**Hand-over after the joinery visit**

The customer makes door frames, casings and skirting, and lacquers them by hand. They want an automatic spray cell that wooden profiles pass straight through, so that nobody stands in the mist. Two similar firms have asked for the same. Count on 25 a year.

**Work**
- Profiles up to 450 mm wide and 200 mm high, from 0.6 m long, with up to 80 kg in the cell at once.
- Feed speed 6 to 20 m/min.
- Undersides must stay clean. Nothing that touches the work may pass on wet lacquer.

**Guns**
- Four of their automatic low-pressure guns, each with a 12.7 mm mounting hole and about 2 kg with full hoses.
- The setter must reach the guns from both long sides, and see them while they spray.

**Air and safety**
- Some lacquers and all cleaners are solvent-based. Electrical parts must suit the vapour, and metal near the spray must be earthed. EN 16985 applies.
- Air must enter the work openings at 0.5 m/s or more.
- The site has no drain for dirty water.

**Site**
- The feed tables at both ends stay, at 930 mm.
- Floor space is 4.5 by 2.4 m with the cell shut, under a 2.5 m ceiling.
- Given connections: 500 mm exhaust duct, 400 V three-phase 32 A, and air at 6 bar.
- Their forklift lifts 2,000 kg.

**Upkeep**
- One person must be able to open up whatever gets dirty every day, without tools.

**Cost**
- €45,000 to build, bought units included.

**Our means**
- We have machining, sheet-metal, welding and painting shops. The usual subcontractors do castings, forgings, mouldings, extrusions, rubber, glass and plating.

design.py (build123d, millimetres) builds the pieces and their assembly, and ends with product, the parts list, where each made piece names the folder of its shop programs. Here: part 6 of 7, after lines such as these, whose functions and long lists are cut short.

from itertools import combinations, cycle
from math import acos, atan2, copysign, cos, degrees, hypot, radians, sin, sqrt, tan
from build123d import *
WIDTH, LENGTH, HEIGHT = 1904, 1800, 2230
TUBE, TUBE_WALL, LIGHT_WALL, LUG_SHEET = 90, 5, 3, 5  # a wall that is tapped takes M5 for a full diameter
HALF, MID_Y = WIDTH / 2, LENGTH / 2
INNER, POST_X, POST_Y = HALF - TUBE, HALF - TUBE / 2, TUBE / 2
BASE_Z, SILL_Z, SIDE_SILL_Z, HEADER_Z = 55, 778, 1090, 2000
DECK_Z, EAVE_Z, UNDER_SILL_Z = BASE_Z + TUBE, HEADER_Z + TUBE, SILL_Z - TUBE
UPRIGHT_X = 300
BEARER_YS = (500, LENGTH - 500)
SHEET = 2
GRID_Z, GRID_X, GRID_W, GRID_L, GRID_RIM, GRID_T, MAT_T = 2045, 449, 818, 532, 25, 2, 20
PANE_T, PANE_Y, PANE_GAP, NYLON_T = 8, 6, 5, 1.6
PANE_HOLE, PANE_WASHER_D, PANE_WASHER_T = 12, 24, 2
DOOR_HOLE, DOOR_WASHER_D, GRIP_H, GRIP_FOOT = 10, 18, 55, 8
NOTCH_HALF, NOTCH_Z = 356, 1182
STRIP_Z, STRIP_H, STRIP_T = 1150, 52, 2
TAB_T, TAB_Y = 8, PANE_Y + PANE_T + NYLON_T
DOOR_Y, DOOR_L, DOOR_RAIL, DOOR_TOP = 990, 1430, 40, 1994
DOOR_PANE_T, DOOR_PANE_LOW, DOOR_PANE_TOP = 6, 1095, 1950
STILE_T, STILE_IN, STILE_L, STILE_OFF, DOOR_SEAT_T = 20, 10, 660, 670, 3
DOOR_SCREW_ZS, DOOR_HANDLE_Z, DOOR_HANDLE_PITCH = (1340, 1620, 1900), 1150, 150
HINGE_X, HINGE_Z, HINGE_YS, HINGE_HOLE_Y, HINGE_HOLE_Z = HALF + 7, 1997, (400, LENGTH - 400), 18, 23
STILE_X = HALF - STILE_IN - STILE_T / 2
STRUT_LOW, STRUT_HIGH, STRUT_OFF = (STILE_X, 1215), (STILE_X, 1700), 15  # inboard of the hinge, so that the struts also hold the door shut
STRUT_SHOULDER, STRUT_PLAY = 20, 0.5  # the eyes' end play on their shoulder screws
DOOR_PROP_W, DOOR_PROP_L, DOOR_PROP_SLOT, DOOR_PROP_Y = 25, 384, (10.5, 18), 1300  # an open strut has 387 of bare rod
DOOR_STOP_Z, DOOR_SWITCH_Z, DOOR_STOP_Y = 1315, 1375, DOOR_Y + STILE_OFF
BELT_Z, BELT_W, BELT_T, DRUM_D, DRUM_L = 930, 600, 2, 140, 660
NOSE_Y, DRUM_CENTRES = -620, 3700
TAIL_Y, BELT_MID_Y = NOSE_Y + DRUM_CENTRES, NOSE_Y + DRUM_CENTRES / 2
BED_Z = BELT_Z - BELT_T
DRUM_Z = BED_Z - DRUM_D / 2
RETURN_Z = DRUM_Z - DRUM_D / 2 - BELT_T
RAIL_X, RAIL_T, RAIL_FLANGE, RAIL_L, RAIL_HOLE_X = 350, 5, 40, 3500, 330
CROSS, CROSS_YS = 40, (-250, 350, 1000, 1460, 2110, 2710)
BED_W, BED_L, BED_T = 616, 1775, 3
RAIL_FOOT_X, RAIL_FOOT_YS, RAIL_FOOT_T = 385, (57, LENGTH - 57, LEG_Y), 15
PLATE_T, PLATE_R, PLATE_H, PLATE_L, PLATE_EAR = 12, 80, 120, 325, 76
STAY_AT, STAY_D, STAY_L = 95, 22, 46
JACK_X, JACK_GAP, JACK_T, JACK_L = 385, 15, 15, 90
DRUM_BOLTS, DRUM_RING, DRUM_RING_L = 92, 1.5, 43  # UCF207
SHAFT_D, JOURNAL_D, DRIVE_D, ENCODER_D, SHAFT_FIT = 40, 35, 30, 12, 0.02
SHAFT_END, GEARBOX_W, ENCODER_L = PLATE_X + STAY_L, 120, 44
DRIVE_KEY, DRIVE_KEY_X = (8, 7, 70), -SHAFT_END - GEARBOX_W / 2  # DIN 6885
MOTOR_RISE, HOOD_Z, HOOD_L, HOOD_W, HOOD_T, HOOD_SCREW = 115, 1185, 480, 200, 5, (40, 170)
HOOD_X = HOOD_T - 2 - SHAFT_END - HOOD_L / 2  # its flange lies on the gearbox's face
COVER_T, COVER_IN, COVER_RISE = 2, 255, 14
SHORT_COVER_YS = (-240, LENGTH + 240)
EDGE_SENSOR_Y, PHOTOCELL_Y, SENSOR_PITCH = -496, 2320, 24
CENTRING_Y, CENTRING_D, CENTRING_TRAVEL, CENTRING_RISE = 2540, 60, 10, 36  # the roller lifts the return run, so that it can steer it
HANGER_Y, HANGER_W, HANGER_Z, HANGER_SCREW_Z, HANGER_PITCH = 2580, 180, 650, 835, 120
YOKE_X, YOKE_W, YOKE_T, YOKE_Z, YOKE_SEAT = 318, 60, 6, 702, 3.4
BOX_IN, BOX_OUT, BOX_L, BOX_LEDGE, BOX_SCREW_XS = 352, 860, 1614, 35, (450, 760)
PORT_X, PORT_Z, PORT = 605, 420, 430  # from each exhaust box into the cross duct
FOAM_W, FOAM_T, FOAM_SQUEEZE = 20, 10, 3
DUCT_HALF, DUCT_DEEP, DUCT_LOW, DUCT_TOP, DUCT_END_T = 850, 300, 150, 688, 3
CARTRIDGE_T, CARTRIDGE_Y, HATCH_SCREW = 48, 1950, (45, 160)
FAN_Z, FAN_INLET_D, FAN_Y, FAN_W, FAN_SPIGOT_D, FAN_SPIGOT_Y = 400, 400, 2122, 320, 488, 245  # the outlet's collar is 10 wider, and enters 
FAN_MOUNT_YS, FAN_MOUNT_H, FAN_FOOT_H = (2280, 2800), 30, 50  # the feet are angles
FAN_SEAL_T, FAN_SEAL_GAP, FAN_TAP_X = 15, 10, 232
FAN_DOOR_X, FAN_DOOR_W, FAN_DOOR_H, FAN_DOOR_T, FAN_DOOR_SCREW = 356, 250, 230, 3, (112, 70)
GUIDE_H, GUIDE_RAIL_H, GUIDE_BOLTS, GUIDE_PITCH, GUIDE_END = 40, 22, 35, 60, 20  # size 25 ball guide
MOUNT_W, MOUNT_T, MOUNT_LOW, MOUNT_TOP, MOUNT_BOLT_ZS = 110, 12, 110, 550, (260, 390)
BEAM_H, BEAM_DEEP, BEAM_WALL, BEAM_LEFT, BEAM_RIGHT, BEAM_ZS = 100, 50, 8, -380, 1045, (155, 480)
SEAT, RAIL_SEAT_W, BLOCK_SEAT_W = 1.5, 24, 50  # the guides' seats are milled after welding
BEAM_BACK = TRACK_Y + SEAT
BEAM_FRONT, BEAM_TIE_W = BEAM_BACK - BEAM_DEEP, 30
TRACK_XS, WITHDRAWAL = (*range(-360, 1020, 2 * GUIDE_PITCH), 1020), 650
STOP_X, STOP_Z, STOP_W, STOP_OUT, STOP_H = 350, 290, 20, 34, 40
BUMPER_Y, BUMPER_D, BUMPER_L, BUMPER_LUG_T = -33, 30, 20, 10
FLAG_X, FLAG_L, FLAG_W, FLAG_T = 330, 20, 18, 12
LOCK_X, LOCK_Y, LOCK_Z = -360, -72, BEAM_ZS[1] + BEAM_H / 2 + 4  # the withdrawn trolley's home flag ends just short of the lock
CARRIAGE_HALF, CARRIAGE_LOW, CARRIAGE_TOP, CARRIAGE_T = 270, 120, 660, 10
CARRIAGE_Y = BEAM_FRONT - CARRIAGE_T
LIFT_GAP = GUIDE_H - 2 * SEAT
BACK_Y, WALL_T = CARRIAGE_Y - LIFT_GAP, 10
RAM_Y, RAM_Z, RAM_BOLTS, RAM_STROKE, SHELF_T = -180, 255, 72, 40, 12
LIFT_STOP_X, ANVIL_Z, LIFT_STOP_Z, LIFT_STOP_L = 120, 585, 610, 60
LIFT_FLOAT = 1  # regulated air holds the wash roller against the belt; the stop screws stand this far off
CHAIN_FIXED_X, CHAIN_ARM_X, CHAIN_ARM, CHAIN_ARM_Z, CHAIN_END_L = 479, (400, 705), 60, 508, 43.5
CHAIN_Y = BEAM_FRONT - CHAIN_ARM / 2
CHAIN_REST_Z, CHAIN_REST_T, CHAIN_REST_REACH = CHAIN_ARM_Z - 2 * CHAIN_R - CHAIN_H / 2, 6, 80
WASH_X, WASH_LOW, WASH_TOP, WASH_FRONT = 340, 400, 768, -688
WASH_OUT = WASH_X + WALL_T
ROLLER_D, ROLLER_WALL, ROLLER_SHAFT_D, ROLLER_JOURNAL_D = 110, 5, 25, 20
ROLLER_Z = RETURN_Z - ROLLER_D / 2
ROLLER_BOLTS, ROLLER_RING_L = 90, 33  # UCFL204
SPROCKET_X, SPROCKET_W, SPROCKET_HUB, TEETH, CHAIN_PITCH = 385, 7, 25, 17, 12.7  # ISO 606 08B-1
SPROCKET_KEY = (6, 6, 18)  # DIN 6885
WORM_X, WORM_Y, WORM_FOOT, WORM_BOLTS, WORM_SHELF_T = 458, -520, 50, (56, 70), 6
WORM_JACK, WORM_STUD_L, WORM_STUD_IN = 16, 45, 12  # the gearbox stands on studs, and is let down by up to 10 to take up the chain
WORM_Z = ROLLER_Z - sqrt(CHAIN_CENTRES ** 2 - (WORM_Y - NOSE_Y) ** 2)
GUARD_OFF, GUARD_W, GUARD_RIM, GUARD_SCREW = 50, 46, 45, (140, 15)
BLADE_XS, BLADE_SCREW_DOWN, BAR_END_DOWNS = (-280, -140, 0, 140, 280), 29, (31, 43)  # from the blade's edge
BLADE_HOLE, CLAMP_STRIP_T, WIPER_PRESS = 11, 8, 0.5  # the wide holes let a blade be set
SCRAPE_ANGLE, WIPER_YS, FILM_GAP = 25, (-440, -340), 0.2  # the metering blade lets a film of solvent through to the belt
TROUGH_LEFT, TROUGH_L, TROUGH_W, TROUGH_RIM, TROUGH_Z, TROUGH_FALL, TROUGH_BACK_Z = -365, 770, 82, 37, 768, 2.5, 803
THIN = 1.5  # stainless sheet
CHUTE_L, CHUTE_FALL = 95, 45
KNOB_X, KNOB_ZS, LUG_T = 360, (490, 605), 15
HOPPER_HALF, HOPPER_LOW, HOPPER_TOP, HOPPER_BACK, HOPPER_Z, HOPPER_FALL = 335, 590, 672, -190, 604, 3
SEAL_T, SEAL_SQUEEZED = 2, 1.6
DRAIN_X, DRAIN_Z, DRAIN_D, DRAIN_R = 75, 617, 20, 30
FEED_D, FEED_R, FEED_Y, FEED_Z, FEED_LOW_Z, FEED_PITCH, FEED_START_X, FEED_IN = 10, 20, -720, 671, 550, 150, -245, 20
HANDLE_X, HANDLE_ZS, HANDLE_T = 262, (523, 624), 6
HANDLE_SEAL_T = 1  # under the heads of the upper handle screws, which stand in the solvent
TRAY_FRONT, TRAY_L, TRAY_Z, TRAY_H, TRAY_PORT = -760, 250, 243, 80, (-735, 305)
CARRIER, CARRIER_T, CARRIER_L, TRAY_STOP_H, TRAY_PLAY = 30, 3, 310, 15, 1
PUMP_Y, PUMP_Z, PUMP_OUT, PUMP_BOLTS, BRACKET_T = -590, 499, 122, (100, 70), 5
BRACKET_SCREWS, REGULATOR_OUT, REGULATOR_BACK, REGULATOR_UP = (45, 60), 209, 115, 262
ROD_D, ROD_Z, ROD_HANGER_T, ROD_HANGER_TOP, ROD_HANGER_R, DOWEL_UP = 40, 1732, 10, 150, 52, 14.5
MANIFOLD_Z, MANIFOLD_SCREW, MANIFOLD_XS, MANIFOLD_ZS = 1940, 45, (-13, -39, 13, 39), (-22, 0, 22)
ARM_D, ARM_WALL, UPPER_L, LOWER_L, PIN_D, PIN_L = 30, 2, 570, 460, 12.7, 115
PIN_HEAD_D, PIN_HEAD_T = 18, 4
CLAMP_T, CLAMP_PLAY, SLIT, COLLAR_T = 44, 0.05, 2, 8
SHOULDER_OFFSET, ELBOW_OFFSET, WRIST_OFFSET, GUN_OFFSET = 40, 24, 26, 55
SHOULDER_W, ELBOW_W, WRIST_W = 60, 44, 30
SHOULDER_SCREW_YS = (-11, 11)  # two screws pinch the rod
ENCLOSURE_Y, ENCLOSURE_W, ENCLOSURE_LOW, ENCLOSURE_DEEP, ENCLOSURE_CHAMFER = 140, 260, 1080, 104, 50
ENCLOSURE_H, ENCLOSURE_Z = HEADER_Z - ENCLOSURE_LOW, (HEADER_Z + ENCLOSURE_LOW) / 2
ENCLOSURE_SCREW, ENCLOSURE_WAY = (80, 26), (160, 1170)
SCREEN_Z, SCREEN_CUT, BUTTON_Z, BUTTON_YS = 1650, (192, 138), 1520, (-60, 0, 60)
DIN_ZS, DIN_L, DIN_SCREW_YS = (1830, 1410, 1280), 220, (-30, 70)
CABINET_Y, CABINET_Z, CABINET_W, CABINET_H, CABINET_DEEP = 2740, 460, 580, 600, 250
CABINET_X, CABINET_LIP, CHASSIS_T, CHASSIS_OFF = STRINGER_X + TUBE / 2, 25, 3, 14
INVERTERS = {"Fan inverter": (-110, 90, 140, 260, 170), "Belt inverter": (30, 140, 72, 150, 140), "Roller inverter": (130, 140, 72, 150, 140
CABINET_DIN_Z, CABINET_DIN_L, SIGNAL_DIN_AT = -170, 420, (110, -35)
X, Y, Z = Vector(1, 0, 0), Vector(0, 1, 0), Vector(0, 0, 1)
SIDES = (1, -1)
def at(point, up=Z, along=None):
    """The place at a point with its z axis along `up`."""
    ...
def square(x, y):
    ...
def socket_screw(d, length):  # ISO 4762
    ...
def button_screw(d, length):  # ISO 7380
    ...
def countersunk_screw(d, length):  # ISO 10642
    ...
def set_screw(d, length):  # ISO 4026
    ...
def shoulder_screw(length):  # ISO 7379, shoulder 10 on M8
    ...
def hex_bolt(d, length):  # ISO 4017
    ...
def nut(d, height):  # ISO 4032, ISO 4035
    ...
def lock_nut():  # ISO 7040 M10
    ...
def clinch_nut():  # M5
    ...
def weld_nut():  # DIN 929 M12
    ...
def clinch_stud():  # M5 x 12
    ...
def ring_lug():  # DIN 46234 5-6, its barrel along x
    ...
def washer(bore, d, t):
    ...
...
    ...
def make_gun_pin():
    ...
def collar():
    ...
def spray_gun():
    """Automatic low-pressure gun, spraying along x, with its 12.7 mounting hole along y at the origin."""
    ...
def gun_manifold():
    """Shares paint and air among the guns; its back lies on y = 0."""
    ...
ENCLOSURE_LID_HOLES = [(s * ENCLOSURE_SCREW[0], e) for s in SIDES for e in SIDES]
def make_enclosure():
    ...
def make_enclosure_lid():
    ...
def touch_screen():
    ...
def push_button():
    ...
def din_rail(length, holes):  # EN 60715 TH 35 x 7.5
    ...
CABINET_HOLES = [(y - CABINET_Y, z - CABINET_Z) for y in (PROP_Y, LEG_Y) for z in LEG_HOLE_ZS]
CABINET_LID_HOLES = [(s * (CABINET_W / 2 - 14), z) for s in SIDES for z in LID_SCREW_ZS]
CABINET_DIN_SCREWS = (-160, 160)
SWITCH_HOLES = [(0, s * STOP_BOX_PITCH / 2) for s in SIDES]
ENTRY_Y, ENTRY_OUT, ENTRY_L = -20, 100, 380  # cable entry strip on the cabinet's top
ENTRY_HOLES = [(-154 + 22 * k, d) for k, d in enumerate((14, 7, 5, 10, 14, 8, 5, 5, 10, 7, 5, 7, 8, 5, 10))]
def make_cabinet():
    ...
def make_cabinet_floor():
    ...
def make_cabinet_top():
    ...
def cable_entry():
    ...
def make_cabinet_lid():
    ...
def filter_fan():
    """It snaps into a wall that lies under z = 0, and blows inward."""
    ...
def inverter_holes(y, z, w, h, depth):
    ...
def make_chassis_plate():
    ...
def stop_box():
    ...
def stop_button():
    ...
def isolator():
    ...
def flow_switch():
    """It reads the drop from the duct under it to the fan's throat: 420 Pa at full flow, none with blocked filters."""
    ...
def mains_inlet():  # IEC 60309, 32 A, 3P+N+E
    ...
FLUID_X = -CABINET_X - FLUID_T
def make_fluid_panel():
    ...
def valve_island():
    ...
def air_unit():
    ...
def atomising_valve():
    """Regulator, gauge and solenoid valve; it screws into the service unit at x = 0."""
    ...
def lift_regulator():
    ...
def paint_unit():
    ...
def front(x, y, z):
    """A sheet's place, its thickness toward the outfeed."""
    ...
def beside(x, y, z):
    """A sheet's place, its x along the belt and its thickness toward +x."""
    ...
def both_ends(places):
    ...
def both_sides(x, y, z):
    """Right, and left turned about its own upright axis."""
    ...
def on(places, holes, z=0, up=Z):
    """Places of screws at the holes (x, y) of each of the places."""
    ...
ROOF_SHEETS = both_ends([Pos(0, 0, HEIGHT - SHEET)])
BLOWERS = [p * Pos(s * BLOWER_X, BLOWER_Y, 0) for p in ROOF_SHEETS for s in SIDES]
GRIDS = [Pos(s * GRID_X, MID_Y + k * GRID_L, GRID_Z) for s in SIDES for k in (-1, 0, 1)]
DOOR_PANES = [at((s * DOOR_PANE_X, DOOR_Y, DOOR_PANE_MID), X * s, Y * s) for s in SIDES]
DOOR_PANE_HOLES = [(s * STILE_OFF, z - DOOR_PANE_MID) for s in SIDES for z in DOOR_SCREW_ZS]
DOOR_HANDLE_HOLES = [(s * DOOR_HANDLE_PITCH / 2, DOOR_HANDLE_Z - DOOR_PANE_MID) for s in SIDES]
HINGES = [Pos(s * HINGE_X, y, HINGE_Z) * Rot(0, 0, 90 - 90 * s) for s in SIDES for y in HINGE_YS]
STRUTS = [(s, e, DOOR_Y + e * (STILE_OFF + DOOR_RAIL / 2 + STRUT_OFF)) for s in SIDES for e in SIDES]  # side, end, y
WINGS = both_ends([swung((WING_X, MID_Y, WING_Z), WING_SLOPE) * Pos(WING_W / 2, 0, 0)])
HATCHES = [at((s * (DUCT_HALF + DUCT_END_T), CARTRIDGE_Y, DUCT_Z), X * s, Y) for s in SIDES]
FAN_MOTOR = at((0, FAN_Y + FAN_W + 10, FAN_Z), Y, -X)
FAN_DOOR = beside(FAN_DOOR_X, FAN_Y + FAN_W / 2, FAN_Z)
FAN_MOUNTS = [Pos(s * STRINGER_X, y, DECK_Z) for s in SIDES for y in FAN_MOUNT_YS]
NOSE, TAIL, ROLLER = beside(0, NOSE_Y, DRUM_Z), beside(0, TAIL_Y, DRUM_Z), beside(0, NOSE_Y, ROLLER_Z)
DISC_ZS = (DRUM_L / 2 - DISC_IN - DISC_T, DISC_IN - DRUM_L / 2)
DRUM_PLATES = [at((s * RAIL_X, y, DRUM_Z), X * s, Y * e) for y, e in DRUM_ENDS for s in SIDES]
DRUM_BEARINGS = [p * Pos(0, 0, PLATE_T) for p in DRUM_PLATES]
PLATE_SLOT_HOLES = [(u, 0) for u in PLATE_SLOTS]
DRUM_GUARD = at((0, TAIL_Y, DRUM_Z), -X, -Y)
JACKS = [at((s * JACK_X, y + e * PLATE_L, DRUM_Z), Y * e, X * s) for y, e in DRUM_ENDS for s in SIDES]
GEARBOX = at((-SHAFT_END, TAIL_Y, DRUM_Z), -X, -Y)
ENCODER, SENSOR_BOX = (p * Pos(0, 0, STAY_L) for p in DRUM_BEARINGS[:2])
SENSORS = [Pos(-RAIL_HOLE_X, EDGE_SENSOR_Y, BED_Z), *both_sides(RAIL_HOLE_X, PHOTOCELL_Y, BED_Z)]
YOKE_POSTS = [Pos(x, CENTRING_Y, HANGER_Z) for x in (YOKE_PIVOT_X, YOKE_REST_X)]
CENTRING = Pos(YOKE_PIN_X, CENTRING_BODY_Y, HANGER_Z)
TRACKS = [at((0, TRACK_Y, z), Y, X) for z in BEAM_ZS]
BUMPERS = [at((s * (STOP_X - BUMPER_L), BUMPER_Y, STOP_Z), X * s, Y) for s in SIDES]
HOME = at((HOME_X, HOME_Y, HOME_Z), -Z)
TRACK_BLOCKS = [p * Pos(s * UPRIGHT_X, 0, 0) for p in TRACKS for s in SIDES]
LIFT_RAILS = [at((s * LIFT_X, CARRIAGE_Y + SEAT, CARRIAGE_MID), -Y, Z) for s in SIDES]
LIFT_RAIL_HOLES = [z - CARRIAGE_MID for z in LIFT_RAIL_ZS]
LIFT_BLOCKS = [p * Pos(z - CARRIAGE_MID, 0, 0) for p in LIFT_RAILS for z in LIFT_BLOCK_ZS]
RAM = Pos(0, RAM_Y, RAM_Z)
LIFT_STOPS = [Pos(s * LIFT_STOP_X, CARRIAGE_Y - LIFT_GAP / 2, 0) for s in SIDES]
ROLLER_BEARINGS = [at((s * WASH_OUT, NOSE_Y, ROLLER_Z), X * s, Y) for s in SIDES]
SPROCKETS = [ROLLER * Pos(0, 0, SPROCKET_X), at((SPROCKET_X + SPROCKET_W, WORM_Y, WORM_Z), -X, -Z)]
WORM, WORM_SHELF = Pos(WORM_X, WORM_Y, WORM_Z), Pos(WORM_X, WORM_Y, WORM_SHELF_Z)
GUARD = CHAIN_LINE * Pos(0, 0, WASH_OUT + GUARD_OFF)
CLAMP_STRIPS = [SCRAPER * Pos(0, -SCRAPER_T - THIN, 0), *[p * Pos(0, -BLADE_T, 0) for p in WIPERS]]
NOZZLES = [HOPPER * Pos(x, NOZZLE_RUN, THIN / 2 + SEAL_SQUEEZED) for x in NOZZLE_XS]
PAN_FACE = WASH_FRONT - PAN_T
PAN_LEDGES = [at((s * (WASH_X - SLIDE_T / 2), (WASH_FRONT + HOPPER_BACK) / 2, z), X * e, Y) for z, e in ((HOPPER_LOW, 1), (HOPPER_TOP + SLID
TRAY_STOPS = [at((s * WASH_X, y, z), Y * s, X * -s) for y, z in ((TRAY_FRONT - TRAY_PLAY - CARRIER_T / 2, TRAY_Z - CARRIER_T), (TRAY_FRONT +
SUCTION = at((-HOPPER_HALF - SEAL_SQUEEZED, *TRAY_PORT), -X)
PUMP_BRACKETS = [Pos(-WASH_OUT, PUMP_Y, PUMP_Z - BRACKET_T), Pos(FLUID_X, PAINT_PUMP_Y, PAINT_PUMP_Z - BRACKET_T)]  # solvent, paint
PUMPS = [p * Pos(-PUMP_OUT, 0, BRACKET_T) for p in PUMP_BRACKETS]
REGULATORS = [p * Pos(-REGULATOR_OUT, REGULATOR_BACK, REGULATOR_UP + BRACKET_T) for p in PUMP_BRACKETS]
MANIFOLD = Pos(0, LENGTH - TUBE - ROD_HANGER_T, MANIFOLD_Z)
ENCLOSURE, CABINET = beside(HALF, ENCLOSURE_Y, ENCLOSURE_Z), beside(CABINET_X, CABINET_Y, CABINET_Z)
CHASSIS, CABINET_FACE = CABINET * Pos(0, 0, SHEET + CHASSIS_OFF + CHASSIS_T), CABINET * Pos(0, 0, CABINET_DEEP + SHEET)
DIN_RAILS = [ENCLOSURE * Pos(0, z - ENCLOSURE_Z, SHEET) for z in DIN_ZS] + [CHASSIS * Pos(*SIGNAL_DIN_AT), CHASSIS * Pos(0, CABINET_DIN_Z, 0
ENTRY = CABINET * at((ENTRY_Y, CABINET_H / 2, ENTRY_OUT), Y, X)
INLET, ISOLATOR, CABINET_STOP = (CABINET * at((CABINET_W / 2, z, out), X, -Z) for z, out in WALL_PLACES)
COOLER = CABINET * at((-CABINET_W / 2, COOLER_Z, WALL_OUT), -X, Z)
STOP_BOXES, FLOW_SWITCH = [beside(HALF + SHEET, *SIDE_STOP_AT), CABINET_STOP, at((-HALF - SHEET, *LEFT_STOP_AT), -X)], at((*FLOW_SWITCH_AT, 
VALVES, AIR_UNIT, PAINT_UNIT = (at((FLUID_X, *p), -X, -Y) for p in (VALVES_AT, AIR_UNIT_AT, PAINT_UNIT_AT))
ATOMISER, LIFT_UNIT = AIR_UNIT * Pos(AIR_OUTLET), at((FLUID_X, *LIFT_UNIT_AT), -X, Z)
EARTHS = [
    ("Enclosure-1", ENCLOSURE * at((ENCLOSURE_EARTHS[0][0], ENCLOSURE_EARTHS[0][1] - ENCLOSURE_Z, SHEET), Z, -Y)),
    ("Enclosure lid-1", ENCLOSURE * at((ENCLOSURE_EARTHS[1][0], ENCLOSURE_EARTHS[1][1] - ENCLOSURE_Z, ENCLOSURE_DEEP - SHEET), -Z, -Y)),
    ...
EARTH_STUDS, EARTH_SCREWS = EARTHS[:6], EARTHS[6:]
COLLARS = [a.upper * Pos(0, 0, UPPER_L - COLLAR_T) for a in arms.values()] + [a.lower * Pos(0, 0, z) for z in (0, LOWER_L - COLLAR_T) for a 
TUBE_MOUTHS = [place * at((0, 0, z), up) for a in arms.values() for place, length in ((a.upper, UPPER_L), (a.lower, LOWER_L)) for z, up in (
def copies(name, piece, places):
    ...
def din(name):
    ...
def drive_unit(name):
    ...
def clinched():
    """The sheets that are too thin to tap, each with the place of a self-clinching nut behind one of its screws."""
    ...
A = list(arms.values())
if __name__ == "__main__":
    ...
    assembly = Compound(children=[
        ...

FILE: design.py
        *copies("Roof sheet", make_roof_sheet(), ROOF_SHEETS),  # Roof sheet
        *copies("Roof sheet screw", button_screw(5, 10), on(ROOF_SHEETS, LID_HOLES, SHEET)),  # Roof sheet screw
        *copies("Ceiling fan frame", blower_frame(), BLOWERS),  # Ceiling fan frame
        *copies("Ceiling fan rotor", blower_rotor(), BLOWERS),  # Ceiling fan rotor
        *copies("Ceiling fan screw", button_screw(6, 10), on(BLOWERS, BLOWER_HOLES, SHEET)),  # Ceiling fan screw
        *copies("Ceiling grid", make_ceiling_grid(), GRIDS),  # Ceiling grid
        *copies("Ceiling mat", ceiling_mat(), [p * Pos(0, 0, GRID_T) for p in GRIDS]),  # Ceiling mat
        *copies("End pane", end_pane(), both_ends([front(0, PANE_Y + PANE_T, NOTCH_Z)])),  # End pane
        *copies("Warning strip", warning_strip(), both_ends([front(0, PANE_Y, STRIP_Z + STRIP_H / 2)])),  # Warning strip
        *copies("Pane seat", glass_bush(8.4, PANE_HOLE, PANE_T, PANE_WASHER_D, NYLON_T), both_ends([at((x, TAB_Y, z), -Y) for x, z in PANE_HOLES])),  # Pane seat
        *copies("Pane washer", washer(8.4, PANE_WASHER_D, PANE_WASHER_T), both_ends([at((x, PANE_Y, z), -Y) for x, z in PANE_HOLES])),  # Pane washer
        *copies("Pane screw", button_screw(8, 20), both_ends([at((x, PANE_Y - PANE_WASHER_T, z), -Y) for x, z in PANE_HOLES])),  # Pane screw
        *copies("Door rail", make_door_rail(), [Pos(s * (HALF - DOOR_RAIL / 2), DOOR_Y, DOOR_RAIL_Z) * Rot(0, 90 - 90 * s, 0) for s in SIDES]),  # Door rail
        *copies("Door stile", make_door_stile(), [Pos(s * STILE_X, DOOR_Y + e * STILE_OFF, STILE_MID) * Rot(0, 0, 90 - 90 * e) for s in SIDES for e in SIDES]),  # Door stile
        *copies("Door pane", door_pane(), DOOR_PANES),  # Door pane
        *copies("Door pane seat", glass_bush(6.4, DOOR_HOLE, DOOR_PANE_T, DOOR_WASHER_D, DOOR_SEAT_T), on(DOOR_PANES, DOOR_PANE_HOLES, -DOOR_SEAT_T)),  # Door pane seat
        *copies("Door pane washer", washer(6.4, DOOR_WASHER_D, NYLON_T), on(DOOR_PANES, DOOR_PANE_HOLES, DOOR_PANE_T)),  # Door pane washer
        *copies("Door pane screw", button_screw(6, 20), on(DOOR_PANES, DOOR_PANE_HOLES, DOOR_PANE_T + NYLON_T)),  # Door pane screw
        *copies("Door handle", door_handle(), [p * Pos(0, DOOR_HANDLE_Z - DOOR_PANE_MID, DOOR_PANE_T) for p in DOOR_PANES]),  # Door handle
        *copies("Door handle washer", glass_bush(6.4, DOOR_HOLE, DOOR_PANE_T, DOOR_WASHER_D, NYLON_T), on(DOOR_PANES, DOOR_HANDLE_HOLES, -NYLON_T)),  # Door handle washer
        *copies("Door grip", door_grip(), on(DOOR_PANES, [(0, DOOR_HANDLE_Z - DOOR_PANE_MID)], -NYLON_T, -Z)),  # Door grip
        *copies("Door handle screw", socket_screw(6, 25), on(DOOR_PANES, DOOR_HANDLE_HOLES, -NYLON_T - GRIP_FOOT, -Z)),  # Door handle screw
        *copies("Upper hinge leaf", hinge_leaf(1), HINGES),  # Upper hinge leaf
        *copies("Lower hinge leaf", hinge_leaf(-1), HINGES),  # Lower hinge leaf
        *copies("Upper hinge screw", button_screw(5, 10), [p * at((HALF + 4 - HINGE_X, s * HINGE_HOLE_Y, HINGE_HOLE_Z), X) for p in HINGES for s in SIDES]),  # Upper hinge screw
        *copies("Lower hinge screw", button_screw(5, 10), [p * at((HALF + 4 - HINGE_X, s * HINGE_HOLE_Y, -HINGE_HOLE_Z), X) for p in HINGES for s in SIDES]),  # Lower hinge screw
        *copies("Strut tube", strut_body(), [Pos(s * STRUT_HIGH[0], y, STRUT_HIGH[1]) * Rot(0, 0, 90 - 90 * e) for s, e, y in STRUTS]),  # Strut tube
        *copies("Strut rod", strut_rod(), [Pos(s * STRUT_LOW[0], y, STRUT_LOW[1]) * Rot(0, 0, 90 - 90 * e) for s, e, y in STRUTS]),  # Strut rod
        *copies("Upper strut screw", shoulder_screw(STRUT_SHOULDER), [at((s * STRUT_HIGH[0], y - e * STRUT_OFF, STRUT_HIGH[1]), Y * e) for s, e, y in STRUTS]),  # Upper strut screw
        *copies("Lower strut screw", shoulder_screw(STRUT_SHOULDER), [at((s * STRUT_LOW[0], y + e * STRUT_OFF, STRUT_LOW[1]), Y * -e) for s, e, y in STRUTS]),  # Lower strut screw
        *copies("Door prop", make_door_prop(), both_sides(POST_X, DOOR_PROP_Y, SIDE_SILL_Z)),  # Door prop
        *copies("Door buffer", buffer(), [at((s * (DOOR_STOP_X + LUG_SHEET), DOOR_STOP_Y, DOOR_STOP_Z), X * s) for s in SIDES]),  # Door buffer
        *copies("Door switch", door_switch(), [at((s * DOOR_STOP_X, DOOR_STOP_Y, DOOR_SWITCH_Z), X * s) for s in SIDES]),  # Door switch
        *copies("Door switch nut", nut(12, 6), [at((s * DOOR_STOP_X, DOOR_STOP_Y, DOOR_SWITCH_Z), X * -s) for s in SIDES]),  # Door switch nut
        *copies("Box wrap", make_box_wrap(), both_ends([Pos(BOX_IN, MID_Y, DECK_Z)])),  # Box wrap
        *copies("Box wall", make_box_wall(), both_ends([Pos(BOX_IN, MID_Y, DECK_Z)])),  # Box wall
        *copies("Box front", make_box_front(), [at((s * BOX_IN, MID_Y - BOX_L / 2 - SHEET * (s < 0), DECK_Z), Y * -s, X * s) for s in SIDES]),  # Box front
        *copies("Box rear", make_box_rear(), [at((s * BOX_IN, MID_Y + BOX_L / 2 + SHEET * (s > 0), DECK_Z), Y * -s, X * s) for s in SIDES]),  # Box rear
        *copies("Box screw", button_screw(5, 10), [Pos(s * x, y, DECK_Z + SHEET) for s in SIDES for x in BOX_SCREW_XS for y in BEARER_YS]),  # Box screw
        *copies("Port seal", port_seal(), [at((s * PORT_X, BOX_REAR_Y, PORT_Z), Y, X) for s in SIDES]),  # Port seal
        *copies("Port collar", make_port_collar(), [at((s * PORT_X, LENGTH, PORT_Z), -Y, along) for s in SIDES for along in (X, Z, -X, -Z)]),  # Port collar
        *copies("Wing tray", make_wing_tray(), WINGS),  # Wing tray
        *copies("Pleated filter", pleated_filter(), [p * Pos(0, 0, SHEET) for p in WINGS]),  # Pleated filter
        *copies("Cross duct", make_cross_duct(), [Pos(0, DUCT_Y, DUCT_Z)]),  # Cross duct
        *copies("Duct end", make_duct_end(), [beside(x, CARTRIDGE_Y, DUCT_Z) for x in (DUCT_HALF, -DUCT_HALF - DUCT_END_T)]),  # Duct end
        *copies("Cartridge guide", make_cartridge_guide(), [at((0, CARTRIDGE_Y, DUCT_Z - s * (DUCT_H / 2 - SHEET)), Z * s) for s in SIDES]),  # Cartridge guide
        *copies("Cartridge", cartridge(), both_sides(0.25, CARTRIDGE_Y, DUCT_LOW + 2 * SHEET)),  # Cartridge
        *copies("Hatch", make_hatch(), HATCHES),  # Hatch
        *copies("Hatch screw", socket_screw(5, 10), on(HATCHES, HATCH_HOLES, SHEET)),  # Hatch screw
        *copies("Fan casing", fan_casing(), [Pos(0, FAN_Y, FAN_Z)]),  # Fan casing
        *copies("Fan door", fan_door(), [FAN_DOOR]),  # Fan door
        *copies("Fan door screw", socket_screw(8, 16), on([FAN_DOOR], square(*FAN_DOOR_SCREW), FAN_DOOR_T)),  # Fan door screw
        *copies("Fan seal", washer(FAN_INLET_D, FAN_INLET_D + 2 * FOAM_W, FAN_SEAL_T), [at((0, DUCT_Y + DUCT_DEEP, FAN_Z), Y)]),  # Fan seal
        *copies("Fan motor", fan_motor(), [FAN_MOTOR]),  # Fan motor
        *copies("Fan impeller", fan_impeller(), [FAN_MOTOR]),  # Fan impeller
        *copies("Fan mount", rubber_mount(), FAN_MOUNTS),  # Fan mount
        *copies("Fan screw", socket_screw(8, 16), on(FAN_MOUNTS, [(0, 0)], FAN_MOUNT_H + 8)),  # Fan screw
        *copies("Right rail", make_right_rail(), [Pos(RAIL_X, BELT_MID_Y, SILL_Z + RAIL_H / 2)]),  # Right rail
        *copies("Left rail", make_left_rail(), [Pos(-RAIL_X, BELT_MID_Y, SILL_Z + RAIL_H / 2)]),  # Left rail
        *copies("Cross tube", make_cross_tube(), [Pos(0, y, BED_Z - 1.5 * CROSS) for y in CROSS_YS] + [Pos(0, y, RETURN_Z + BELT_T + CROSS / 2) for y in WIPER_YS]),  # Cross tube
        *copies("Slider bed", make_slider_bed(), [Pos(0, BELT_MID_Y + s * BED_L / 2, BED_Z - BED_T) for s in SIDES]),  # Slider bed
        *copies("Rail foot", make_rail_foot(), [p for y in RAIL_FOOT_YS for p in both_sides(RAIL_FOOT_X, y, SILL_Z)]),  # Rail foot
        *copies("Rail foot screw", socket_screw(8, 25), [Pos(s * RAIL_FOOT_X, y, SILL_Z + RAIL_FOOT_T) for y in RAIL_FOOT_YS for s in SIDES]),  # Rail foot screw
        *copies("Jack lug", make_jack_lug(), [p * Pos(0, 0, JACK_GAP) for p in JACKS]),  # Jack lug
        *copies("Jack nut", nut(12, 10.8), [p * Pos(0, 0, JACK_GAP + JACK_T) for p in JACKS]),  # Jack nut
        *copies("Jack screw", hex_bolt(12, JACK_L), [p * Pos(0, 0, JACK_L) for p in JACKS]),  # Jack screw
        *copies("Drum plate", make_drum_plate(), DRUM_PLATES),  # Drum plate
        *copies("Plate washer", washer(13, 24, 2.5), on(DRUM_PLATES, PLATE_SLOT_HOLES, PLATE_T)),  # Plate washer
        *copies("Plate bolt", socket_screw(12, 30), on(DRUM_PLATES, PLATE_SLOT_HOLES, PLATE_T + 2.5)),  # Plate bolt
        *copies("Plate nut", weld_nut(), on(DRUM_PLATES, PLATE_SLOT_HOLES, -RAIL_T, -Z)),  # Plate nut
        *copies("Drum bearing", drum_bearing(), DRUM_BEARINGS),  # Drum bearing
        *copies("Drum bearing insert", bearing_ring(JOURNAL_D, 47, 62, DRUM_RING, DRUM_RING_L), DRUM_BEARINGS),  # Drum bearing insert
        *copies("Drum set screw", set_screw(6, 6), [p * at((0, JOURNAL_D / 2 + 5.99, DRUM_RING + DRUM_RING_L - 4.5), Y) for p in DRUM_BEARINGS]),  # Drum set screw

        *copies("Drum bearing screw", socket_screw(12, 30), on(DRUM_BEARINGS, DRUM_BOLT_HOLES, 16)),  # Drum bearing screw
        *copies("Nose shell", make_nose_shell(), [NOSE]),  # Nose shell
        *copies("Nose shaft", make_nose_shaft(), [NOSE]),  # Nose shaft
        *copies("Drive shell", make_drive_shell(), [TAIL]),  # Drive shell
        *copies("Drive shaft", make_drive_shaft(), [TAIL]),  # Drive shaft
        *copies("Lagging", lagging(), [TAIL]),  # Lagging
        *copies("Drum disc", make_drum_disc(), [p * Pos(0, 0, z) for p in (NOSE, TAIL) for z in DISC_ZS]),  # Drum disc
        *copies("Belt", belt(), [Pos(0, BELT_MID_Y, DRUM_Z)]),  # Belt
        *copies("Drum guard", make_drum_guard(), [DRUM_GUARD]),  # Drum guard
        *copies("Drum guard end", make_drum_guard_end(), [DRUM_GUARD * Pos(0, 0, z) for z in (-RAIL_X, NIP_HALF)]),  # Drum guard end
        *copies("Nip plate", make_nip_plate(), [DRUM_GUARD * Rot(0, 0, RETURN_SLOPE)]),  # Nip plate
        *copies("Drum guard screw", socket_screw(6, 20), on(DRUM_PLATES[2:], NIP_HOLES, PLATE_T)),  # Drum guard screw
        *copies("Drive key", parallel_key(*DRIVE_KEY), [at((DRIVE_KEY_X, TAIL_Y + DRIVE_D / 2 - DRIVE_KEY[1] / 2 - 0.5, DRUM_Z), Y, X)]),  # Drive key
        *copies("Belt gearbox", belt_gearbox(), [GEARBOX]),  # Belt gearbox
        *copies("Belt motor", belt_motor(), [GEARBOX * Pos(0, MOTOR_RISE, GEARBOX_W - 2)]),  # Belt motor
        *copies("Belt gearbox output", hollow_shaft(), [GEARBOX * Rot(0, 0, 180)]),  # Belt gearbox output
        *copies("Shaft washer", washer(10.5, 40, 4), [GEARBOX * Pos(0, 0, GEARBOX_W)]),  # Shaft washer
        *copies("Shaft screw", socket_screw(10, 20), [GEARBOX * Pos(0, 0, GEARBOX_W + 4)]),  # Shaft screw
        *copies("Stay", make_stay(), on([DRUM_BEARINGS[k] for k in (0, 1, 3)], [(STAY_AT, 0)])),  # Stay
        *copies("Gearbox stay screw", socket_screw(12, 70), on([GEARBOX], [(STAY_AT, 0)], 12)),  # Gearbox stay screw
        *copies("Nose stay screw", socket_screw(12, 60), on([ENCODER, SENSOR_BOX], [(STAY_AT, 0)], 2)),  # Nose stay screw
        *copies("Motor hood", make_motor_hood(), [Pos(HOOD_X, TAIL_Y, HOOD_Z - HOOD_T)]),  # Motor hood
        *copies("Hood screw", socket_screw(8, 16), on([GEARBOX], [(s * HOOD_SCREW[0], HOOD_SCREW[1]) for s in SIDES], 2 - HOOD_T, -Z)),  # Hood screw
        *copies("Encoder", encoder_body(), [ENCODER]),  # Encoder
        *copies("Encoder hub", encoder_hub(), [ENCODER]),  # Encoder hub
        *copies("Encoder set screw", set_screw(5, 6), [ENCODER * at((0, ENCODER_D / 2 + 5.99, ENCODER_L - 4), Y)]),  # Encoder set screw
        *copies("Sensor box", sensor_box(), [SENSOR_BOX]),  # Sensor box
        *copies("Edge sensor", edge_sensor(), SENSORS[:1]),  # Edge sensor
        *copies("Photocell", photocell(), SENSORS[1:]),  # Photocell
        *copies("Sensor screw", socket_screw(5, 30), on(SENSORS, [(0, s * SENSOR_PITCH / 2) for s in SIDES], 24)),  # Sensor screw
        *copies("Long edge cover", make_long_edge_cover(), both_sides(RAIL_HOLE_X, MID_Y, BED_Z)),  # Long edge cover
        *copies("Short edge cover", make_short_edge_cover(), both_sides(RAIL_HOLE_X, SHORT_COVER_YS[0], BED_Z)),  # Short edge cover
        *copies("Right infeed cover", make_right_infeed_cover(), both_sides(RAIL_HOLE_X, SHORT_COVER_YS[1], BED_Z)[:1]),  # Right infeed cover
        *copies("Left infeed cover", make_left_infeed_cover(), both_sides(RAIL_HOLE_X, SHORT_COVER_YS[1], BED_Z)[1:]),  # Left infeed cover
        *copies("Cover screw", button_screw(5, 8), [Pos(s * RAIL_HOLE_X, y, BED_Z + COVER_T) for s in SIDES for y in COVER_YS]),  # Cover screw
        *copies("Centring hanger", make_centring_hanger(), [Pos(0, HANGER_Y, HANGER_Z - RAIL_T)]),  # Centring hanger
        *copies("Hanger screw", socket_screw(8, 16), [at((s * (RAIL_X + RAIL_T), y, HANGER_SCREW_Z), X * s) for s in SIDES for y in HANGER_SCREW_YS]),  # Hanger screw
        *copies("Yoke post", make_yoke_post(), YOKE_POSTS),  # Yoke post
        *copies("Yoke post screw", socket_screw(8, 20), on(YOKE_POSTS, [(0, 0)], -RAIL_T, -Z)),  # Yoke post screw
        *copies("Yoke", make_yoke(), [Pos(0, CENTRING_Y, YOKE_Z)]),  # Yoke
        *copies("Yoke screw", shoulder_screw(10), on(YOKE_POSTS, [(0, 0)], YOKE_Z - HANGER_Z - YOKE_SEAT)),  # Yoke screw
        *copies("Centring axle", centring_axle(), [beside(0, CENTRING_Y, CENTRING_Z)]),  # Centring axle
        *copies("Centring roller", centring_roller(), [beside(0, CENTRING_Y, CENTRING_Z)]),  # Centring roller
        *copies("Axle screw", socket_screw(8, 20), [at((s * YOKE_X, CENTRING_Y, CENTRING_Z), X * s) for s in SIDES]),  # Axle screw
        *copies("Centring cylinder", centring_cylinder(), [CENTRING]),  # Centring cylinder
        *copies("Centring rod", centring_rod(), [CENTRING]),  # Centring rod
        *copies("Centring screw", socket_screw(6, 12), on([CENTRING], CENTRING_BOLTS, -RAIL_T, -Z)),  # Centring screw
        *copies("Mount plate", make_mount_plate(), [front(s * UPRIGHT_X, -SHEET, MOUNT_MID) for s in SIDES]),  # Mount plate
        *copies("Lock lug", make_lock_lug(), [Pos(LOCK_X, LOCK_Y, LOCK_Z)]),  # Lock lug
        *copies("Buffer lug", make_buffer_lug(), [p * Pos(0, 0, -BUMPER_LUG_T) for p in BUMPERS]),  # Buffer lug
        *copies("Track buffer", track_buffer(), BUMPERS),  # Track buffer
        *copies("Home lug", make_home_lug(), [Pos(HOME_X, HOME_Y, MOUNT_TOP)]),  # Home lug
        *copies("Home switch", door_switch(), [HOME]),  # Home switch
        *copies("Home switch nut", nut(12, 6), on([HOME], [(0, 0)], 0, -Z)),  # Home switch nut
        *copies("Mount bolt", socket_screw(12, 30), [at((s * UPRIGHT_X, -SHEET - MOUNT_T, z), -Y) for s in SIDES for z in MOUNT_BOLT_ZS]),  # Mount bolt
        *copies("Track rail", guide_rail(TRACK_XS[0], TRACK_XS[-1]), TRACKS),  # Track rail
        *copies("Track block", guide_block(), TRACK_BLOCKS),  # Track block
        *copies("Track rail screw", socket_screw(6, 20), on(TRACKS, [(x, 0) for x in TRACK_XS], GUIDE_RAIL_H - 9)),  # Track rail screw
        *copies("Track block screw", countersunk_screw(6, 20), on(TRACK_BLOCKS, GUIDE_HOLES, GUIDE_H + MOUNT_T)),  # Track block screw
        *copies("Trolley beam", make_trolley_beam(), [Pos(BEAM_MID, BEAM_BACK - BEAM_DEEP / 2, z) for z in BEAM_ZS]),  # Trolley beam
        *copies("Beam cap", tube_cap(BEAM_DEEP, BEAM_H, BEAM_WALL), [at((x, BEAM_BACK - BEAM_DEEP / 2, z), X * s) for x, s in zip((BEAM_RIGHT, BEAM_LEFT), SIDES) for z in BEAM_ZS]),  # Beam cap
        *copies("Beam tie", make_beam_tie(), [Pos(x, BEAM_BACK - BEAM_DEEP / 2, sum(BEAM_ZS) / 2) for x in (BEAM_LEFT + BEAM_TIE_W / 2, STOP_X + STOP_W / 2 + WITHDRAWAL)]),  # Beam tie
        *copies("Track stop", make_track_stop(), [Pos(s * (STOP_X + STOP_W / 2) + WITHDRAWAL * (s > 0), BEAM_BACK + STOP_OUT / 2, STOP_Z) for s in SIDES]),  # Track stop
        *copies("Home flag", make_home_flag(), [Pos(FLAG_X - FLAG_L / 2, HOME_Y, FLAG_Z)]),  # Home flag
        *copies("Carriage plate", make_carriage_plate(), [front(0, BEAM_FRONT, CARRIAGE_MID)]),  # Carriage plate
        *copies("Ram shelf", make_ram_shelf(), [RAM * Pos(0, 0, -SHELF_T)]),  # Ram shelf
        *copies("Shelf gusset", make_shelf_gusset(), [at((CARRIAGE_T / 2, CARRIAGE_Y, RAM_Z - SHELF_T), -X, -Y)]),  # Shelf gusset
        *copies("Lift stop lug", make_lift_stop_lug(), [p * Pos(0, LIFT_GAP / 2, LIFT_STOP_Z) * Rot(0, 0, 180) for p in LIFT_STOPS]),  # Lift stop lug
        *copies("Lift stop nut", nut(10, 5), [p * Pos(0, 0, LIFT_STOP_Z + LUG_T) for p in LIFT_STOPS]),  # Lift stop nut
        *copies("Lift stop screw", hex_bolt(10, LIFT_STOP_L), [p * Pos(0, 0, ANVIL_Z + LIFT_FLOAT + LIFT_STOP_L) for p in LIFT_STOPS]),  # Lift stop screw
        *copies("Lift rail", guide_rail(LIFT_RAIL_HOLES[0], LIFT_RAIL_HOLES[-1]), LIFT_RAILS),  # Lift rail
        *copies("Lift block", guide_block(), LIFT_BLOCKS),  # Lift block
        *copies("Lift rail screw", socket_screw(6, 20), on(LIFT_RAILS, [(x, 0) for x in LIFT_RAIL_HOLES], GUIDE_RAIL_H - 9)),  # Lift rail screw
        *copies("Lift block screw", socket_screw(6, 16), on(LIFT_BLOCKS, GUIDE_HOLES, GUIDE_H + WALL_T - SEAT)),  # Lift block screw
        *copies("Lift cylinder", lift_cylinder(), [RAM]),  # Lift cylinder
        *copies("Lift rod", lift_rod(), [RAM]),  # Lift rod
        *copies("Lift cylinder screw", socket_screw(10, 25), on([RAM], RAM_HOLES, -SHELF_T, -Z)),  # Lift cylinder screw
        *copies("Lift rod screw", socket_screw(12, 30), [Pos(0, RAM_Y, WASH_LOW)]),  # Lift rod screw
        *copies("Chain arm", make_chain_arm(), [Pos(sum(CHAIN_ARM_X) / 2, CHAIN_Y, CHAIN_ARM_Z)]),  # Chain arm
        *copies("Chain rest", make_chain_rest(), [Pos(CHAIN_FIXED_X, CHAIN_Y, CHAIN_REST_Z - CHAIN_REST_T)]),  # Chain rest
        *copies("Fixed chain end", fixed_chain_end(), LINKS[:1]),  # Fixed chain end
        *copies("Outer chain link", chain_link(True), LINKS[:-1:2]),  # Outer chain link
        *copies("Inner chain link", chain_link(False), LINKS[1::2]),  # Inner chain link
        *copies("Moving chain end", moving_chain_end(), LINKS[-1:]),  # Moving chain end
        *copies("Cable chain screw", button_screw(5, 10), [Pos(x, y, CHAIN_REST_Z + 3) for x, y in CHAIN_SCREWS]),  # Cable chain screw
        *copies("Chain arm screw", button_screw(5, 10), [Pos(x, y, CHAIN_ARM_Z + CHAIN_ARM / 2 + 3) for x, y in ARM_SCREWS]),  # Chain arm screw
        *copies("Wash back", make_wash_back(), [at((0, WASH_BACK, WASH_MID), Y, -X)]),  # Wash back
        *copies("Right wash side", make_right_wash_side(), [ROLLER * Pos(0, 0, WASH_X)]),  # Right wash side
        *copies("Left wash side", make_left_wash_side(), [ROLLER * Pos(0, 0, -WASH_OUT)]),  # Left wash side
        *copies("Ram lug", make_ram_lug(), [Pos(0, RAM_Y, WASH_LOW - SHELF_T)]),  # Ram lug
        *copies("Lift anvil", make_lift_anvil(), [p * Pos(0, -LIFT_GAP / 2, ANVIL_Z - LUG_T) for p in LIFT_STOPS]),  # Lift anvil
        *copies("Knob lug", make_knob_lug(), [at((s * KNOB_X, WASH_FRONT, z), Y, X * s) for s in SIDES for z in KNOB_ZS]),  # Knob lug
        *copies("Pan ledge", make_pan_ledge(), PAN_LEDGES),  # Pan ledge
        *copies("Tray carrier", make_tray_carrier(), [at((s * WASH_X, TRAY_FRONT - TRAY_PLAY + CARRIER_L * (s < 0), TRAY_Z - CARRIER_T), Y * s, X * -s) for s in SIDES]),  # Tray carrier
        *copies("Tray stop", make_tray_stop(), TRAY_STOPS),  # Tray stop
        *copies("Trolley handle", make_trolley_handle(), [beside(WASH_OUT, LOBE[0] + 35, WORM_Z - WORM_FOOT + 12)]),  # Trolley handle
        *copies("Motor shelf", make_motor_shelf(), [WORM_SHELF * Pos(0, 0, -WORM_SHELF_T)]),  # Motor shelf
        *copies("Roller shell", make_roller_shell(), [ROLLER]),  # Roller shell
        *copies("Roller shaft", make_roller_shaft(), [ROLLER]),  # Roller shaft
        *copies("Roller disc", make_roller_disc(), [ROLLER * Pos(0, 0, z) for z in DISC_ZS]),  # Roller disc
        *copies("Shaft seal", shaft_seal(), [p * Pos(0, 0, -WALL_T - 7) for p in ROLLER_BEARINGS]),  # Shaft seal
        *copies("Roller bearing", roller_bearing(), ROLLER_BEARINGS),  # Roller bearing
        *copies("Roller bearing insert", bearing_ring(ROLLER_JOURNAL_D, 32, 42, 0, ROLLER_RING_L), ROLLER_BEARINGS),  # Roller bearing insert
        *copies("Roller set screw", set_screw(6, 6), [p * at((0, ROLLER_JOURNAL_D / 2 + 5.99, ROLLER_RING_L - 4.5), Y) for p in ROLLER_BEARINGS]),  # Roller set screw
        *copies("Roller bearing screw", socket_screw(10, 22), on(ROLLER_BEARINGS, [(s * ROLLER_BOLTS / 2, 0) for s in SIDES], 11)),  # Roller bearing screw
        *copies("Sprocket key", parallel_key(*SPROCKET_KEY), [at((SPROCKET_KEY_X, NOSE_Y + ROLLER_JOURNAL_D / 2 - SPROCKET_KEY[1] / 2 - 0.5, ROLLER_Z), Y, X)]),  # Sprocket key
        *copies("Sprocket", sprocket(), SPROCKETS),  # Sprocket
        *copies("Sprocket set screw", set_screw(6, 10), [p * at((-ROLLER_JOURNAL_D / 2 - 9.99, 0, 17), -X) for p in SPROCKETS]),  # Sprocket set screw
        *copies("Roller chain", roller_chain(), [CHAIN_LINE * Pos(0, 0, SPROCKET_X + SPROCKET_W / 2)]),  # Roller chain
        *copies("Guard spacer", washer(6.4, 14, GUARD_OFF), on([GUARD], GUARD_HOLES, -GUARD_OFF)),  # Guard spacer
        *copies("Rear chain guard", make_rear_chain_guard(), [GUARD]),  # Rear chain guard
        *copies("Front chain guard", make_front_chain_guard(), [GUARD]),  # Front chain guard
        *copies("Guard screw", socket_screw(6, 60), on([GUARD], GUARD_HOLES, SHEET)),  # Guard screw
        *copies("Worm gearbox", worm_gearbox(), [WORM]),  # Worm gearbox
        *copies("Worm output", worm_output(), [WORM]),  # Worm output
        *copies("Roller motor", roller_motor(), [WORM * Pos(0, WORM_OFFSET, WORM_NECK)]),  # Roller motor
        *copies("Worm gearbox washer", washer(6.4, 12, 1.6), on([WORM_SHELF], WORM_HOLES, -WORM_SHELF_T, -Z)),  # Worm gearbox washer
        *copies("Worm gearbox screw", set_screw(6, WORM_STUD_L), on([WORM], WORM_HOLES, WORM_STUD_IN - WORM_FOOT - WORM_STUD_L, -Z)),  # Worm gearbox screw
        *copies("Worm gearbox nut", nut(6, 5.2), on([WORM_SHELF], WORM_HOLES, 5.2, -Z) + on([WORM_SHELF], WORM_HOLES, -WORM_SHELF_T - 1.6, -Z)),  # Worm gearbox nut
        *copies("Blade bar", make_blade_bar(), [SCRAPER, *WIPERS]),  # Blade bar
        *copies("Scraper blade", make_scraper_blade(), [SCRAPER]),  # Scraper blade
        *copies("Wiper blade", make_wiper_blade(), WIPERS),  # Wiper blade
        *copies("Clamp strip", make_clamp_strip(), CLAMP_STRIPS),  # Clamp strip
        *copies("Blade screw", hex_bolt(6, 20), [p * at((x, -CLAMP_STRIP_T, -BLADE_SCREW_DOWN), -Y) for p in CLAMP_STRIPS for x in BLADE_XS]),  # Blade screw
        *copies("Bar screw", button_screw(6, 20), [at(p + X * (s * WASH_OUT), X * s) for p in BAR_END_HOLES for s in SIDES]),  # Bar screw
        *copies("Trough", make_trough(), [TROUGH]),  # Trough
        *copies("Trough end", make_trough_end(), [TROUGH * beside(-THIN, 0, 0)]),  # Trough end
        *copies("Chute", make_chute(), [TROUGH * Pos(TROUGH_L, 0, 0) * Rot(0, CHUTE_FALL - TROUGH_FALL, 0) * Pos(0, 0, -THIN)]),  # Chute
        *copies("Pan front", make_pan_front(), [front(0, WASH_FRONT, PAN_MID)]),  # Pan front
        *copies("Hopper floor", make_hopper_floor(), [HOPPER]),  # Hopper floor
        *copies("Hopper cheek", make_hopper_cheek(), [beside(x, WASH_FRONT, HOPPER_LOW) for x in (HOPPER_HALF, -HOPPER_HALF - SHEET)]),  # Hopper cheek
        *copies("Nozzle", nozzle(), NOZZLES),  # Nozzle
        *copies("Nozzle seal", washer(12, 18, SEAL_T), on(NOZZLES, [(0, 0)], -SEAL_SQUEEZED)),  # Nozzle seal
        *copies("Nozzle nut", nut(12, 6), on(NOZZLES, [(0, 0)], -THIN - SEAL_SQUEEZED, -Z)),  # Nozzle nut
        *copies("Drain elbow", make_drain_elbow(), [Pos(s * DRAIN_X, WASH_FRONT + 2, DRAIN_Z) for s in SIDES]),  # Drain elbow
        *copies("Hose ferrule", washer(DRAIN_D, 28, 16), [Pos(s * DRAIN_X, WASH_FRONT + 2, DRAIN_Z) * Pos(DRAIN_PATH[-1]) for s in SIDES]),  # Hose ferrule
        *copies("Feed pipe", make_feed_pipe(), [Pos(0, FEED_Y, FEED_Z)]),  # Feed pipe
        *copies("Drop pipe", make_drop_pipe(), [Pos(x, FEED_Y, FEED_Z) for x in FEED_XS[:2]]),  # Drop pipe
        *copies("Pipe tee", pipe_tee(), [Pos(x, FEED_Y, FEED_Z) for x in FEED_XS[:2]]),  # Pipe tee
        *copies("Pipe gland", pipe_gland(), [front(x, PAN_FACE, FEED_LOW_Z) for x in FEED_XS]),  # Pipe gland
        *copies("Lower handle foot", handle_foot(23), [front(s * HANDLE_X, PAN_FACE, HANDLE_ZS[0]) for s in SIDES]),  # Lower handle foot
        *copies("Handle grip", handle_grip(), [front(s * HANDLE_X, PAN_FACE, HANDLE_ZS[0]) for s in SIDES]),  # Handle grip
        *copies("Upper handle foot", handle_foot(60, latch=True), [at((s * HANDLE_X, PAN_FACE, HANDLE_ZS[1]), -Y, -X) for s in SIDES]),  # Upper handle foot
        *copies("Handle seal", washer(6.7, 11, HANDLE_SEAL_T), [at((s * HANDLE_X, WASH_FRONT, HANDLE_ZS[1]), Y) for s in SIDES]),  # Handle seal
        *copies("Handle screw", socket_screw(6, 16), [at((s * HANDLE_X, WASH_FRONT + t, z), Y) for s in SIDES for z, t in zip(HANDLE_ZS, (0, HANDLE_SEAL_T))]),  # Handle screw
        *copies("Star knob", star_knob(), [front(s * KNOB_X, PAN_FACE, z) for s in SIDES for z in KNOB_ZS] + [Pos(LOCK_X, LOCK_Y, LOCK_Z + CARRIAGE_T + 2)]),  # Star knob
        *copies("Tray wrap", make_tray_wrap(), [Pos(0, TRAY_FRONT + TRAY_L / 2, TRAY_Z)]),  # Tray wrap
        *copies("Right tray cheek", make_right_tray_cheek(), [beside(HOPPER_HALF - SHEET, TRAY_FRONT, TRAY_Z)]),  # Right tray cheek
        *copies("Left tray cheek", make_left_tray_cheek(), [beside(-HOPPER_HALF, TRAY_FRONT, TRAY_Z)]),  # Left tray cheek
        *copies("Suction fitting", suction_fitting(), [SUCTION]),  # Suction fitting
        *copies("Suction seal", washer(16, 22, SEAL_T), on([SUCTION], [(0, 0)], -SEAL_SQUEEZED)),  # Suction seal
        *copies("Suction nut", nut(16, 8), on([SUCTION], [(0, 0)], -SHEET - SEAL_SQUEEZED, -Z)),  # Suction nut
        *copies("Pump bracket", make_pump_bracket(), PUMP_BRACKETS),  # Pump bracket
        *copies("Bracket screw", socket_screw(8, 16), [p * at((-BRACKET_T, s * BRACKET_SCREWS[0], BRACKET_SCREWS[1] + BRACKET_T), -X) for p in PUMP_BRACKETS for s in SIDES]),  # Bracket screw
        *copies("Pump", diaphragm_pump(), PUMPS),  # Pump
        *copies("Pump screw", socket_screw(6, 16), on(PUMP_BRACKETS, PUMP_HOLES, 0, -Z)),  # Pump screw
        *copies("Change over valve", change_over_valve(), PUMPS[1:]),  # Change over valve
        *copies("Change over handle", change_over_handle(), PUMPS[1:]),  # Change over handle
        *copies("Regulator", regulator_body(), REGULATORS),  # Regulator
        *copies("Regulator knob", regulator_knob(), [p * Pos(0, -25, 24) for p in REGULATORS]),  # Regulator knob
        *copies("Regulator screw", socket_screw(5, 8), [p * at((x + REGULATOR_OUT, -3, 0), -Y) for p in REGULATORS for x, _ in REGULATOR_HOLES]),  # Regulator screw
        *copies("Roof rod", make_roof_rod(), [at((0, MID_Y, ROD_Z), Y, -X)]),  # Roof rod
        *copies("Rod screw", socket_screw(12, 30), both_ends([at((0, TUBE, ROD_Z), -Y)])),  # Rod screw
        *copies("Rod dowel", dowel(6, 20), both_ends([at((0, TUBE + 20, ROD_Z + DOWEL_UP), -Y)])),  # Rod dowel
        *copies("Gun manifold", gun_manifold(), [MANIFOLD]),  # Gun manifold
        *copies("Manifold screw", socket_screw(8, 16), [MANIFOLD * at((s * MANIFOLD_SCREW, -8, 40), -Y) for s in SIDES]),  # Manifold screw
        *copies("Shoulder clamp", make_shoulder_clamp(), [a.shoulder for a in A]),  # Shoulder clamp
        *copies("Shoulder screw", socket_screw(8, 50), [a.shoulder * at((SHOULDER_W / 2, y, pinches(ROD_D, SHOULDER_OFFSET, 8)[0]), X) for a in A for y in SHOULDER_SCREW_YS]),  # Shoulder screw
        *copies("Upper tube screw", socket_screw(8, 40), [a.shoulder * at((0, CLAMP_T / 2, pinches(ROD_D, SHOULDER_OFFSET, 8)[1]), Y) for a in A]),  # Upper tube screw
        *copies("Upper tube", make_upper_tube(), [a.upper for a in A]),  # Upper tube
        *copies("Elbow clamp", make_elbow_clamp(), [a.slider for a in A] + [a.elbow for a in A]),  # Elbow clamp
        *copies("Elbow bolt", socket_screw(10, 100), [a.elbow * at((0, -CLAMP_T / 2, 0), -Y) for a in A]),  # Elbow bolt
        *copies("Elbow nut", lock_nut(), [a.slider * at((0, CLAMP_T / 2, 0), Y) for a in A]),  # Elbow nut
        *copies("Lower tube", make_lower_tube(), [a.lower for a in A]),  # Lower tube
        *copies("Tube bush", washer(ARM_D - 4 * ARM_WALL, ARM_D - 2 * ARM_WALL, COLLAR_T), TUBE_MOUTHS),  # Tube bush
        *copies("Tube collar", collar(), COLLARS),  # Tube collar
        *copies("Collar set screw", set_screw(5, 5), [p * at((0, ARM_D / 2 + 5, COLLAR_T / 2), Y) for p in COLLARS]),  # Collar set screw
        *copies("Gun clamp", make_gun_clamp(), [a.wrist for a in A]),  # Gun clamp
        *copies("Tilt screw", socket_screw(6, 25), [a.wrist * at((WRIST_W / 2, 0, pinches(PIN_D, WRIST_OFFSET, 6)[0]), X) for a in A]),  # Tilt screw
        *copies("Swivel screw", socket_screw(6, 40), [a.wrist * at((0, CLAMP_T / 2, pinches(PIN_D, WRIST_OFFSET, 6)[1]), Y) for a in A]),  # Swivel screw
        *copies("Gun pin", make_gun_pin(), [a.wrist * at((0, CLAMP_T / 2 + PIN_HEAD_T, 0), -Y) for a in A]),  # Gun pin
        *copies("Spray gun", spray_gun(), [a.gun for a in A]),  # Spray gun
        *copies("Gun set screw", set_screw(6, 10), [a.gun * at((0, 0, -PIN_D / 2 - 10), -Z) for a in A]),  # Gun set screw
        *copies("Enclosure", make_enclosure(), [ENCLOSURE]),  # Enclosure
        *copies("Enclosure lid", make_enclosure_lid(), [ENCLOSURE]),  # Enclosure lid

        *copies("Enclosure screw", button_screw(5, 10), [ENCLOSURE * at((x, e * ENCLOSURE_H / 2, ENCLOSURE_SCREW[1]), Y * e) for x, e in ENCLOSURE_LID_HOLES]),  # Enclosure screw
        *copies("Enclosure grommet", grommet(28, SHEET, ENTRY_HOLES[0][1]), [beside(HALF, *ENCLOSURE_WAY)]),  # Enclosure grommet
        *copies("Touch screen", touch_screen(), [beside(HALF + ENCLOSURE_DEEP, ENCLOSURE_Y, SCREEN_Z)]),  # Touch screen
        *copies("Push button", push_button(), [beside(HALF + ENCLOSURE_DEEP, ENCLOSURE_Y + y, BUTTON_Z) for y in BUTTON_YS]),  # Push button
        *copies("Control rail", din_rail(DIN_L, DIN_SCREW_YS), DIN_RAILS[:4]),  # Control rail
        *copies("Power rail", din_rail(CABINET_DIN_L, CABINET_DIN_SCREWS), DIN_RAILS[4:]),  # Power rail
        *copies("DIN rail screw", button_screw(5, 8), on(DIN_RAILS[:4], [(y, 0) for y in DIN_SCREW_YS], 1) + on(DIN_RAILS[4:], [(y, 0) for y in CABINET_DIN_SCREWS], 1)),  # DIN rail screw
        *din("PLC"),  # PLC
        *din("Power supply"),  # Power supply
        *din("Safety relay"),  # Safety relay
        *din("Control terminals"),  # Control terminals
        *din("Fan contactor"),  # Fan contactor
        *din("Switch amplifier"),  # Switch amplifier
        *din("Signal terminals"),  # Signal terminals
        *din("Breakers"),  # Breakers
        *din("Contactor pair"),  # Contactor pair
        *din("Power terminals"),  # Power terminals
        *din("Thermistor relay"),  # Thermistor relay
        *copies("Cabinet", make_cabinet(), [CABINET]),  # Cabinet
        *copies("Cabinet top", make_cabinet_top(), [CABINET * front(0, CABINET_H / 2, 0)]),  # Cabinet top
        *copies("Cabinet floor", make_cabinet_floor(), [CABINET * front(0, SHEET - CABINET_H / 2, 0)]),  # Cabinet floor
        *copies("Chassis spacer", washer(8.4, 16, CHASSIS_OFF), on([CABINET], CABINET_HOLES, SHEET)),  # Chassis spacer
        *copies("Chassis plate", make_chassis_plate(), [CHASSIS * Pos(0, 0, -CHASSIS_T)]),  # Chassis plate
        *copies("Cabinet screw", socket_screw(8, 30), on([CHASSIS], CABINET_HOLES)),  # Cabinet screw
        *drive_unit("Fan inverter"),  # Fan inverter
        *drive_unit("Belt inverter"),  # Belt inverter
        *drive_unit("Roller inverter"),  # Roller inverter
        *copies("Inverter screw", button_screw(5, 10), on([CHASSIS], [p for sizes in INVERTERS.values() for p in inverter_holes(*sizes)], 2)),  # Inverter screw
        *copies("Cable entry", cable_entry(), [ENTRY]),  # Cable entry
        *copies("Cable entry screw", socket_screw(5, 20), on([ENTRY], [(s * (ENTRY_L / 2 - 10), 0) for s in SIDES], 12)),  # Cable entry screw
        *copies("Mains inlet", mains_inlet(), [INLET]),  # Mains inlet
        *copies("Inlet screw", button_screw(5, 10), on([INLET], square(32, 32), 5)),  # Inlet screw
        *copies("Filter fan", filter_fan(), [COOLER]),  # Filter fan
        *copies("Cabinet lid", make_cabinet_lid(), [CABINET * Pos(0, 0, CABINET_DEEP)]),  # Cabinet lid
        *copies("Cabinet lid screw", button_screw(5, 10), on([CABINET_FACE], CABINET_LID_HOLES)),  # Cabinet lid screw
        *copies("Stop box", stop_box(), STOP_BOXES),  # Stop box
        *copies("Stop button", stop_button(), STOP_BOXES),  # Stop button
        *copies("Isolator", isolator(), [ISOLATOR]),  # Isolator
        *copies("Flow switch", flow_switch(), [FLOW_SWITCH]),  # Flow switch
        *copies("Switch screw", button_screw(5, 10), on([*STOP_BOXES, ISOLATOR, FLOW_SWITCH], SWITCH_HOLES, 3)),  # Switch screw
        *copies("Earth stud", clinch_stud(), [p * Pos(0, 0, -SHEET) for _, p in EARTH_STUDS]),  # Earth stud
        *copies("Earth lug", ring_lug(), [p for _, p in EARTHS]),  # Earth lug
        *copies("Earth nut", nut(5, 4.7), [p * Pos(0, 0, 1) for _, p in EARTH_STUDS]),  # Earth nut
        *copies("Earth screw", socket_screw(5, 8), [p * Pos(0, 0, 1) for _, p in EARTH_SCREWS]),  # Earth screw
        *copies("Clinch nut", clinch_nut(), [p for _, p in clinched()]),  # Clinch nut
        *copies("Fluid panel", make_fluid_panel(), [beside(FLUID_X, CABINET_Y, CABINET_Z)]),  # Fluid panel
        *copies("Fluid panel screw", socket_screw(8, 20), [at((FLUID_X, CABINET_Y + y, CABINET_Z + z), -X) for y, z in CABINET_HOLES]),  # Fluid panel screw
        *copies("Valve island", valve_island(), [VALVES]),  # Valve island
        *copies("Air service unit", air_unit(), [AIR_UNIT]),  # Air service unit
        *copies("Atomising valve", atomising_valve(), [ATOMISER]),  # Atomising valve
        *copies("Lift regulator", lift_regulator(), [LIFT_UNIT]),  # Lift regulator
        *copies("Paint regulator", paint_unit(), [PAINT_UNIT]),  # Paint regulator
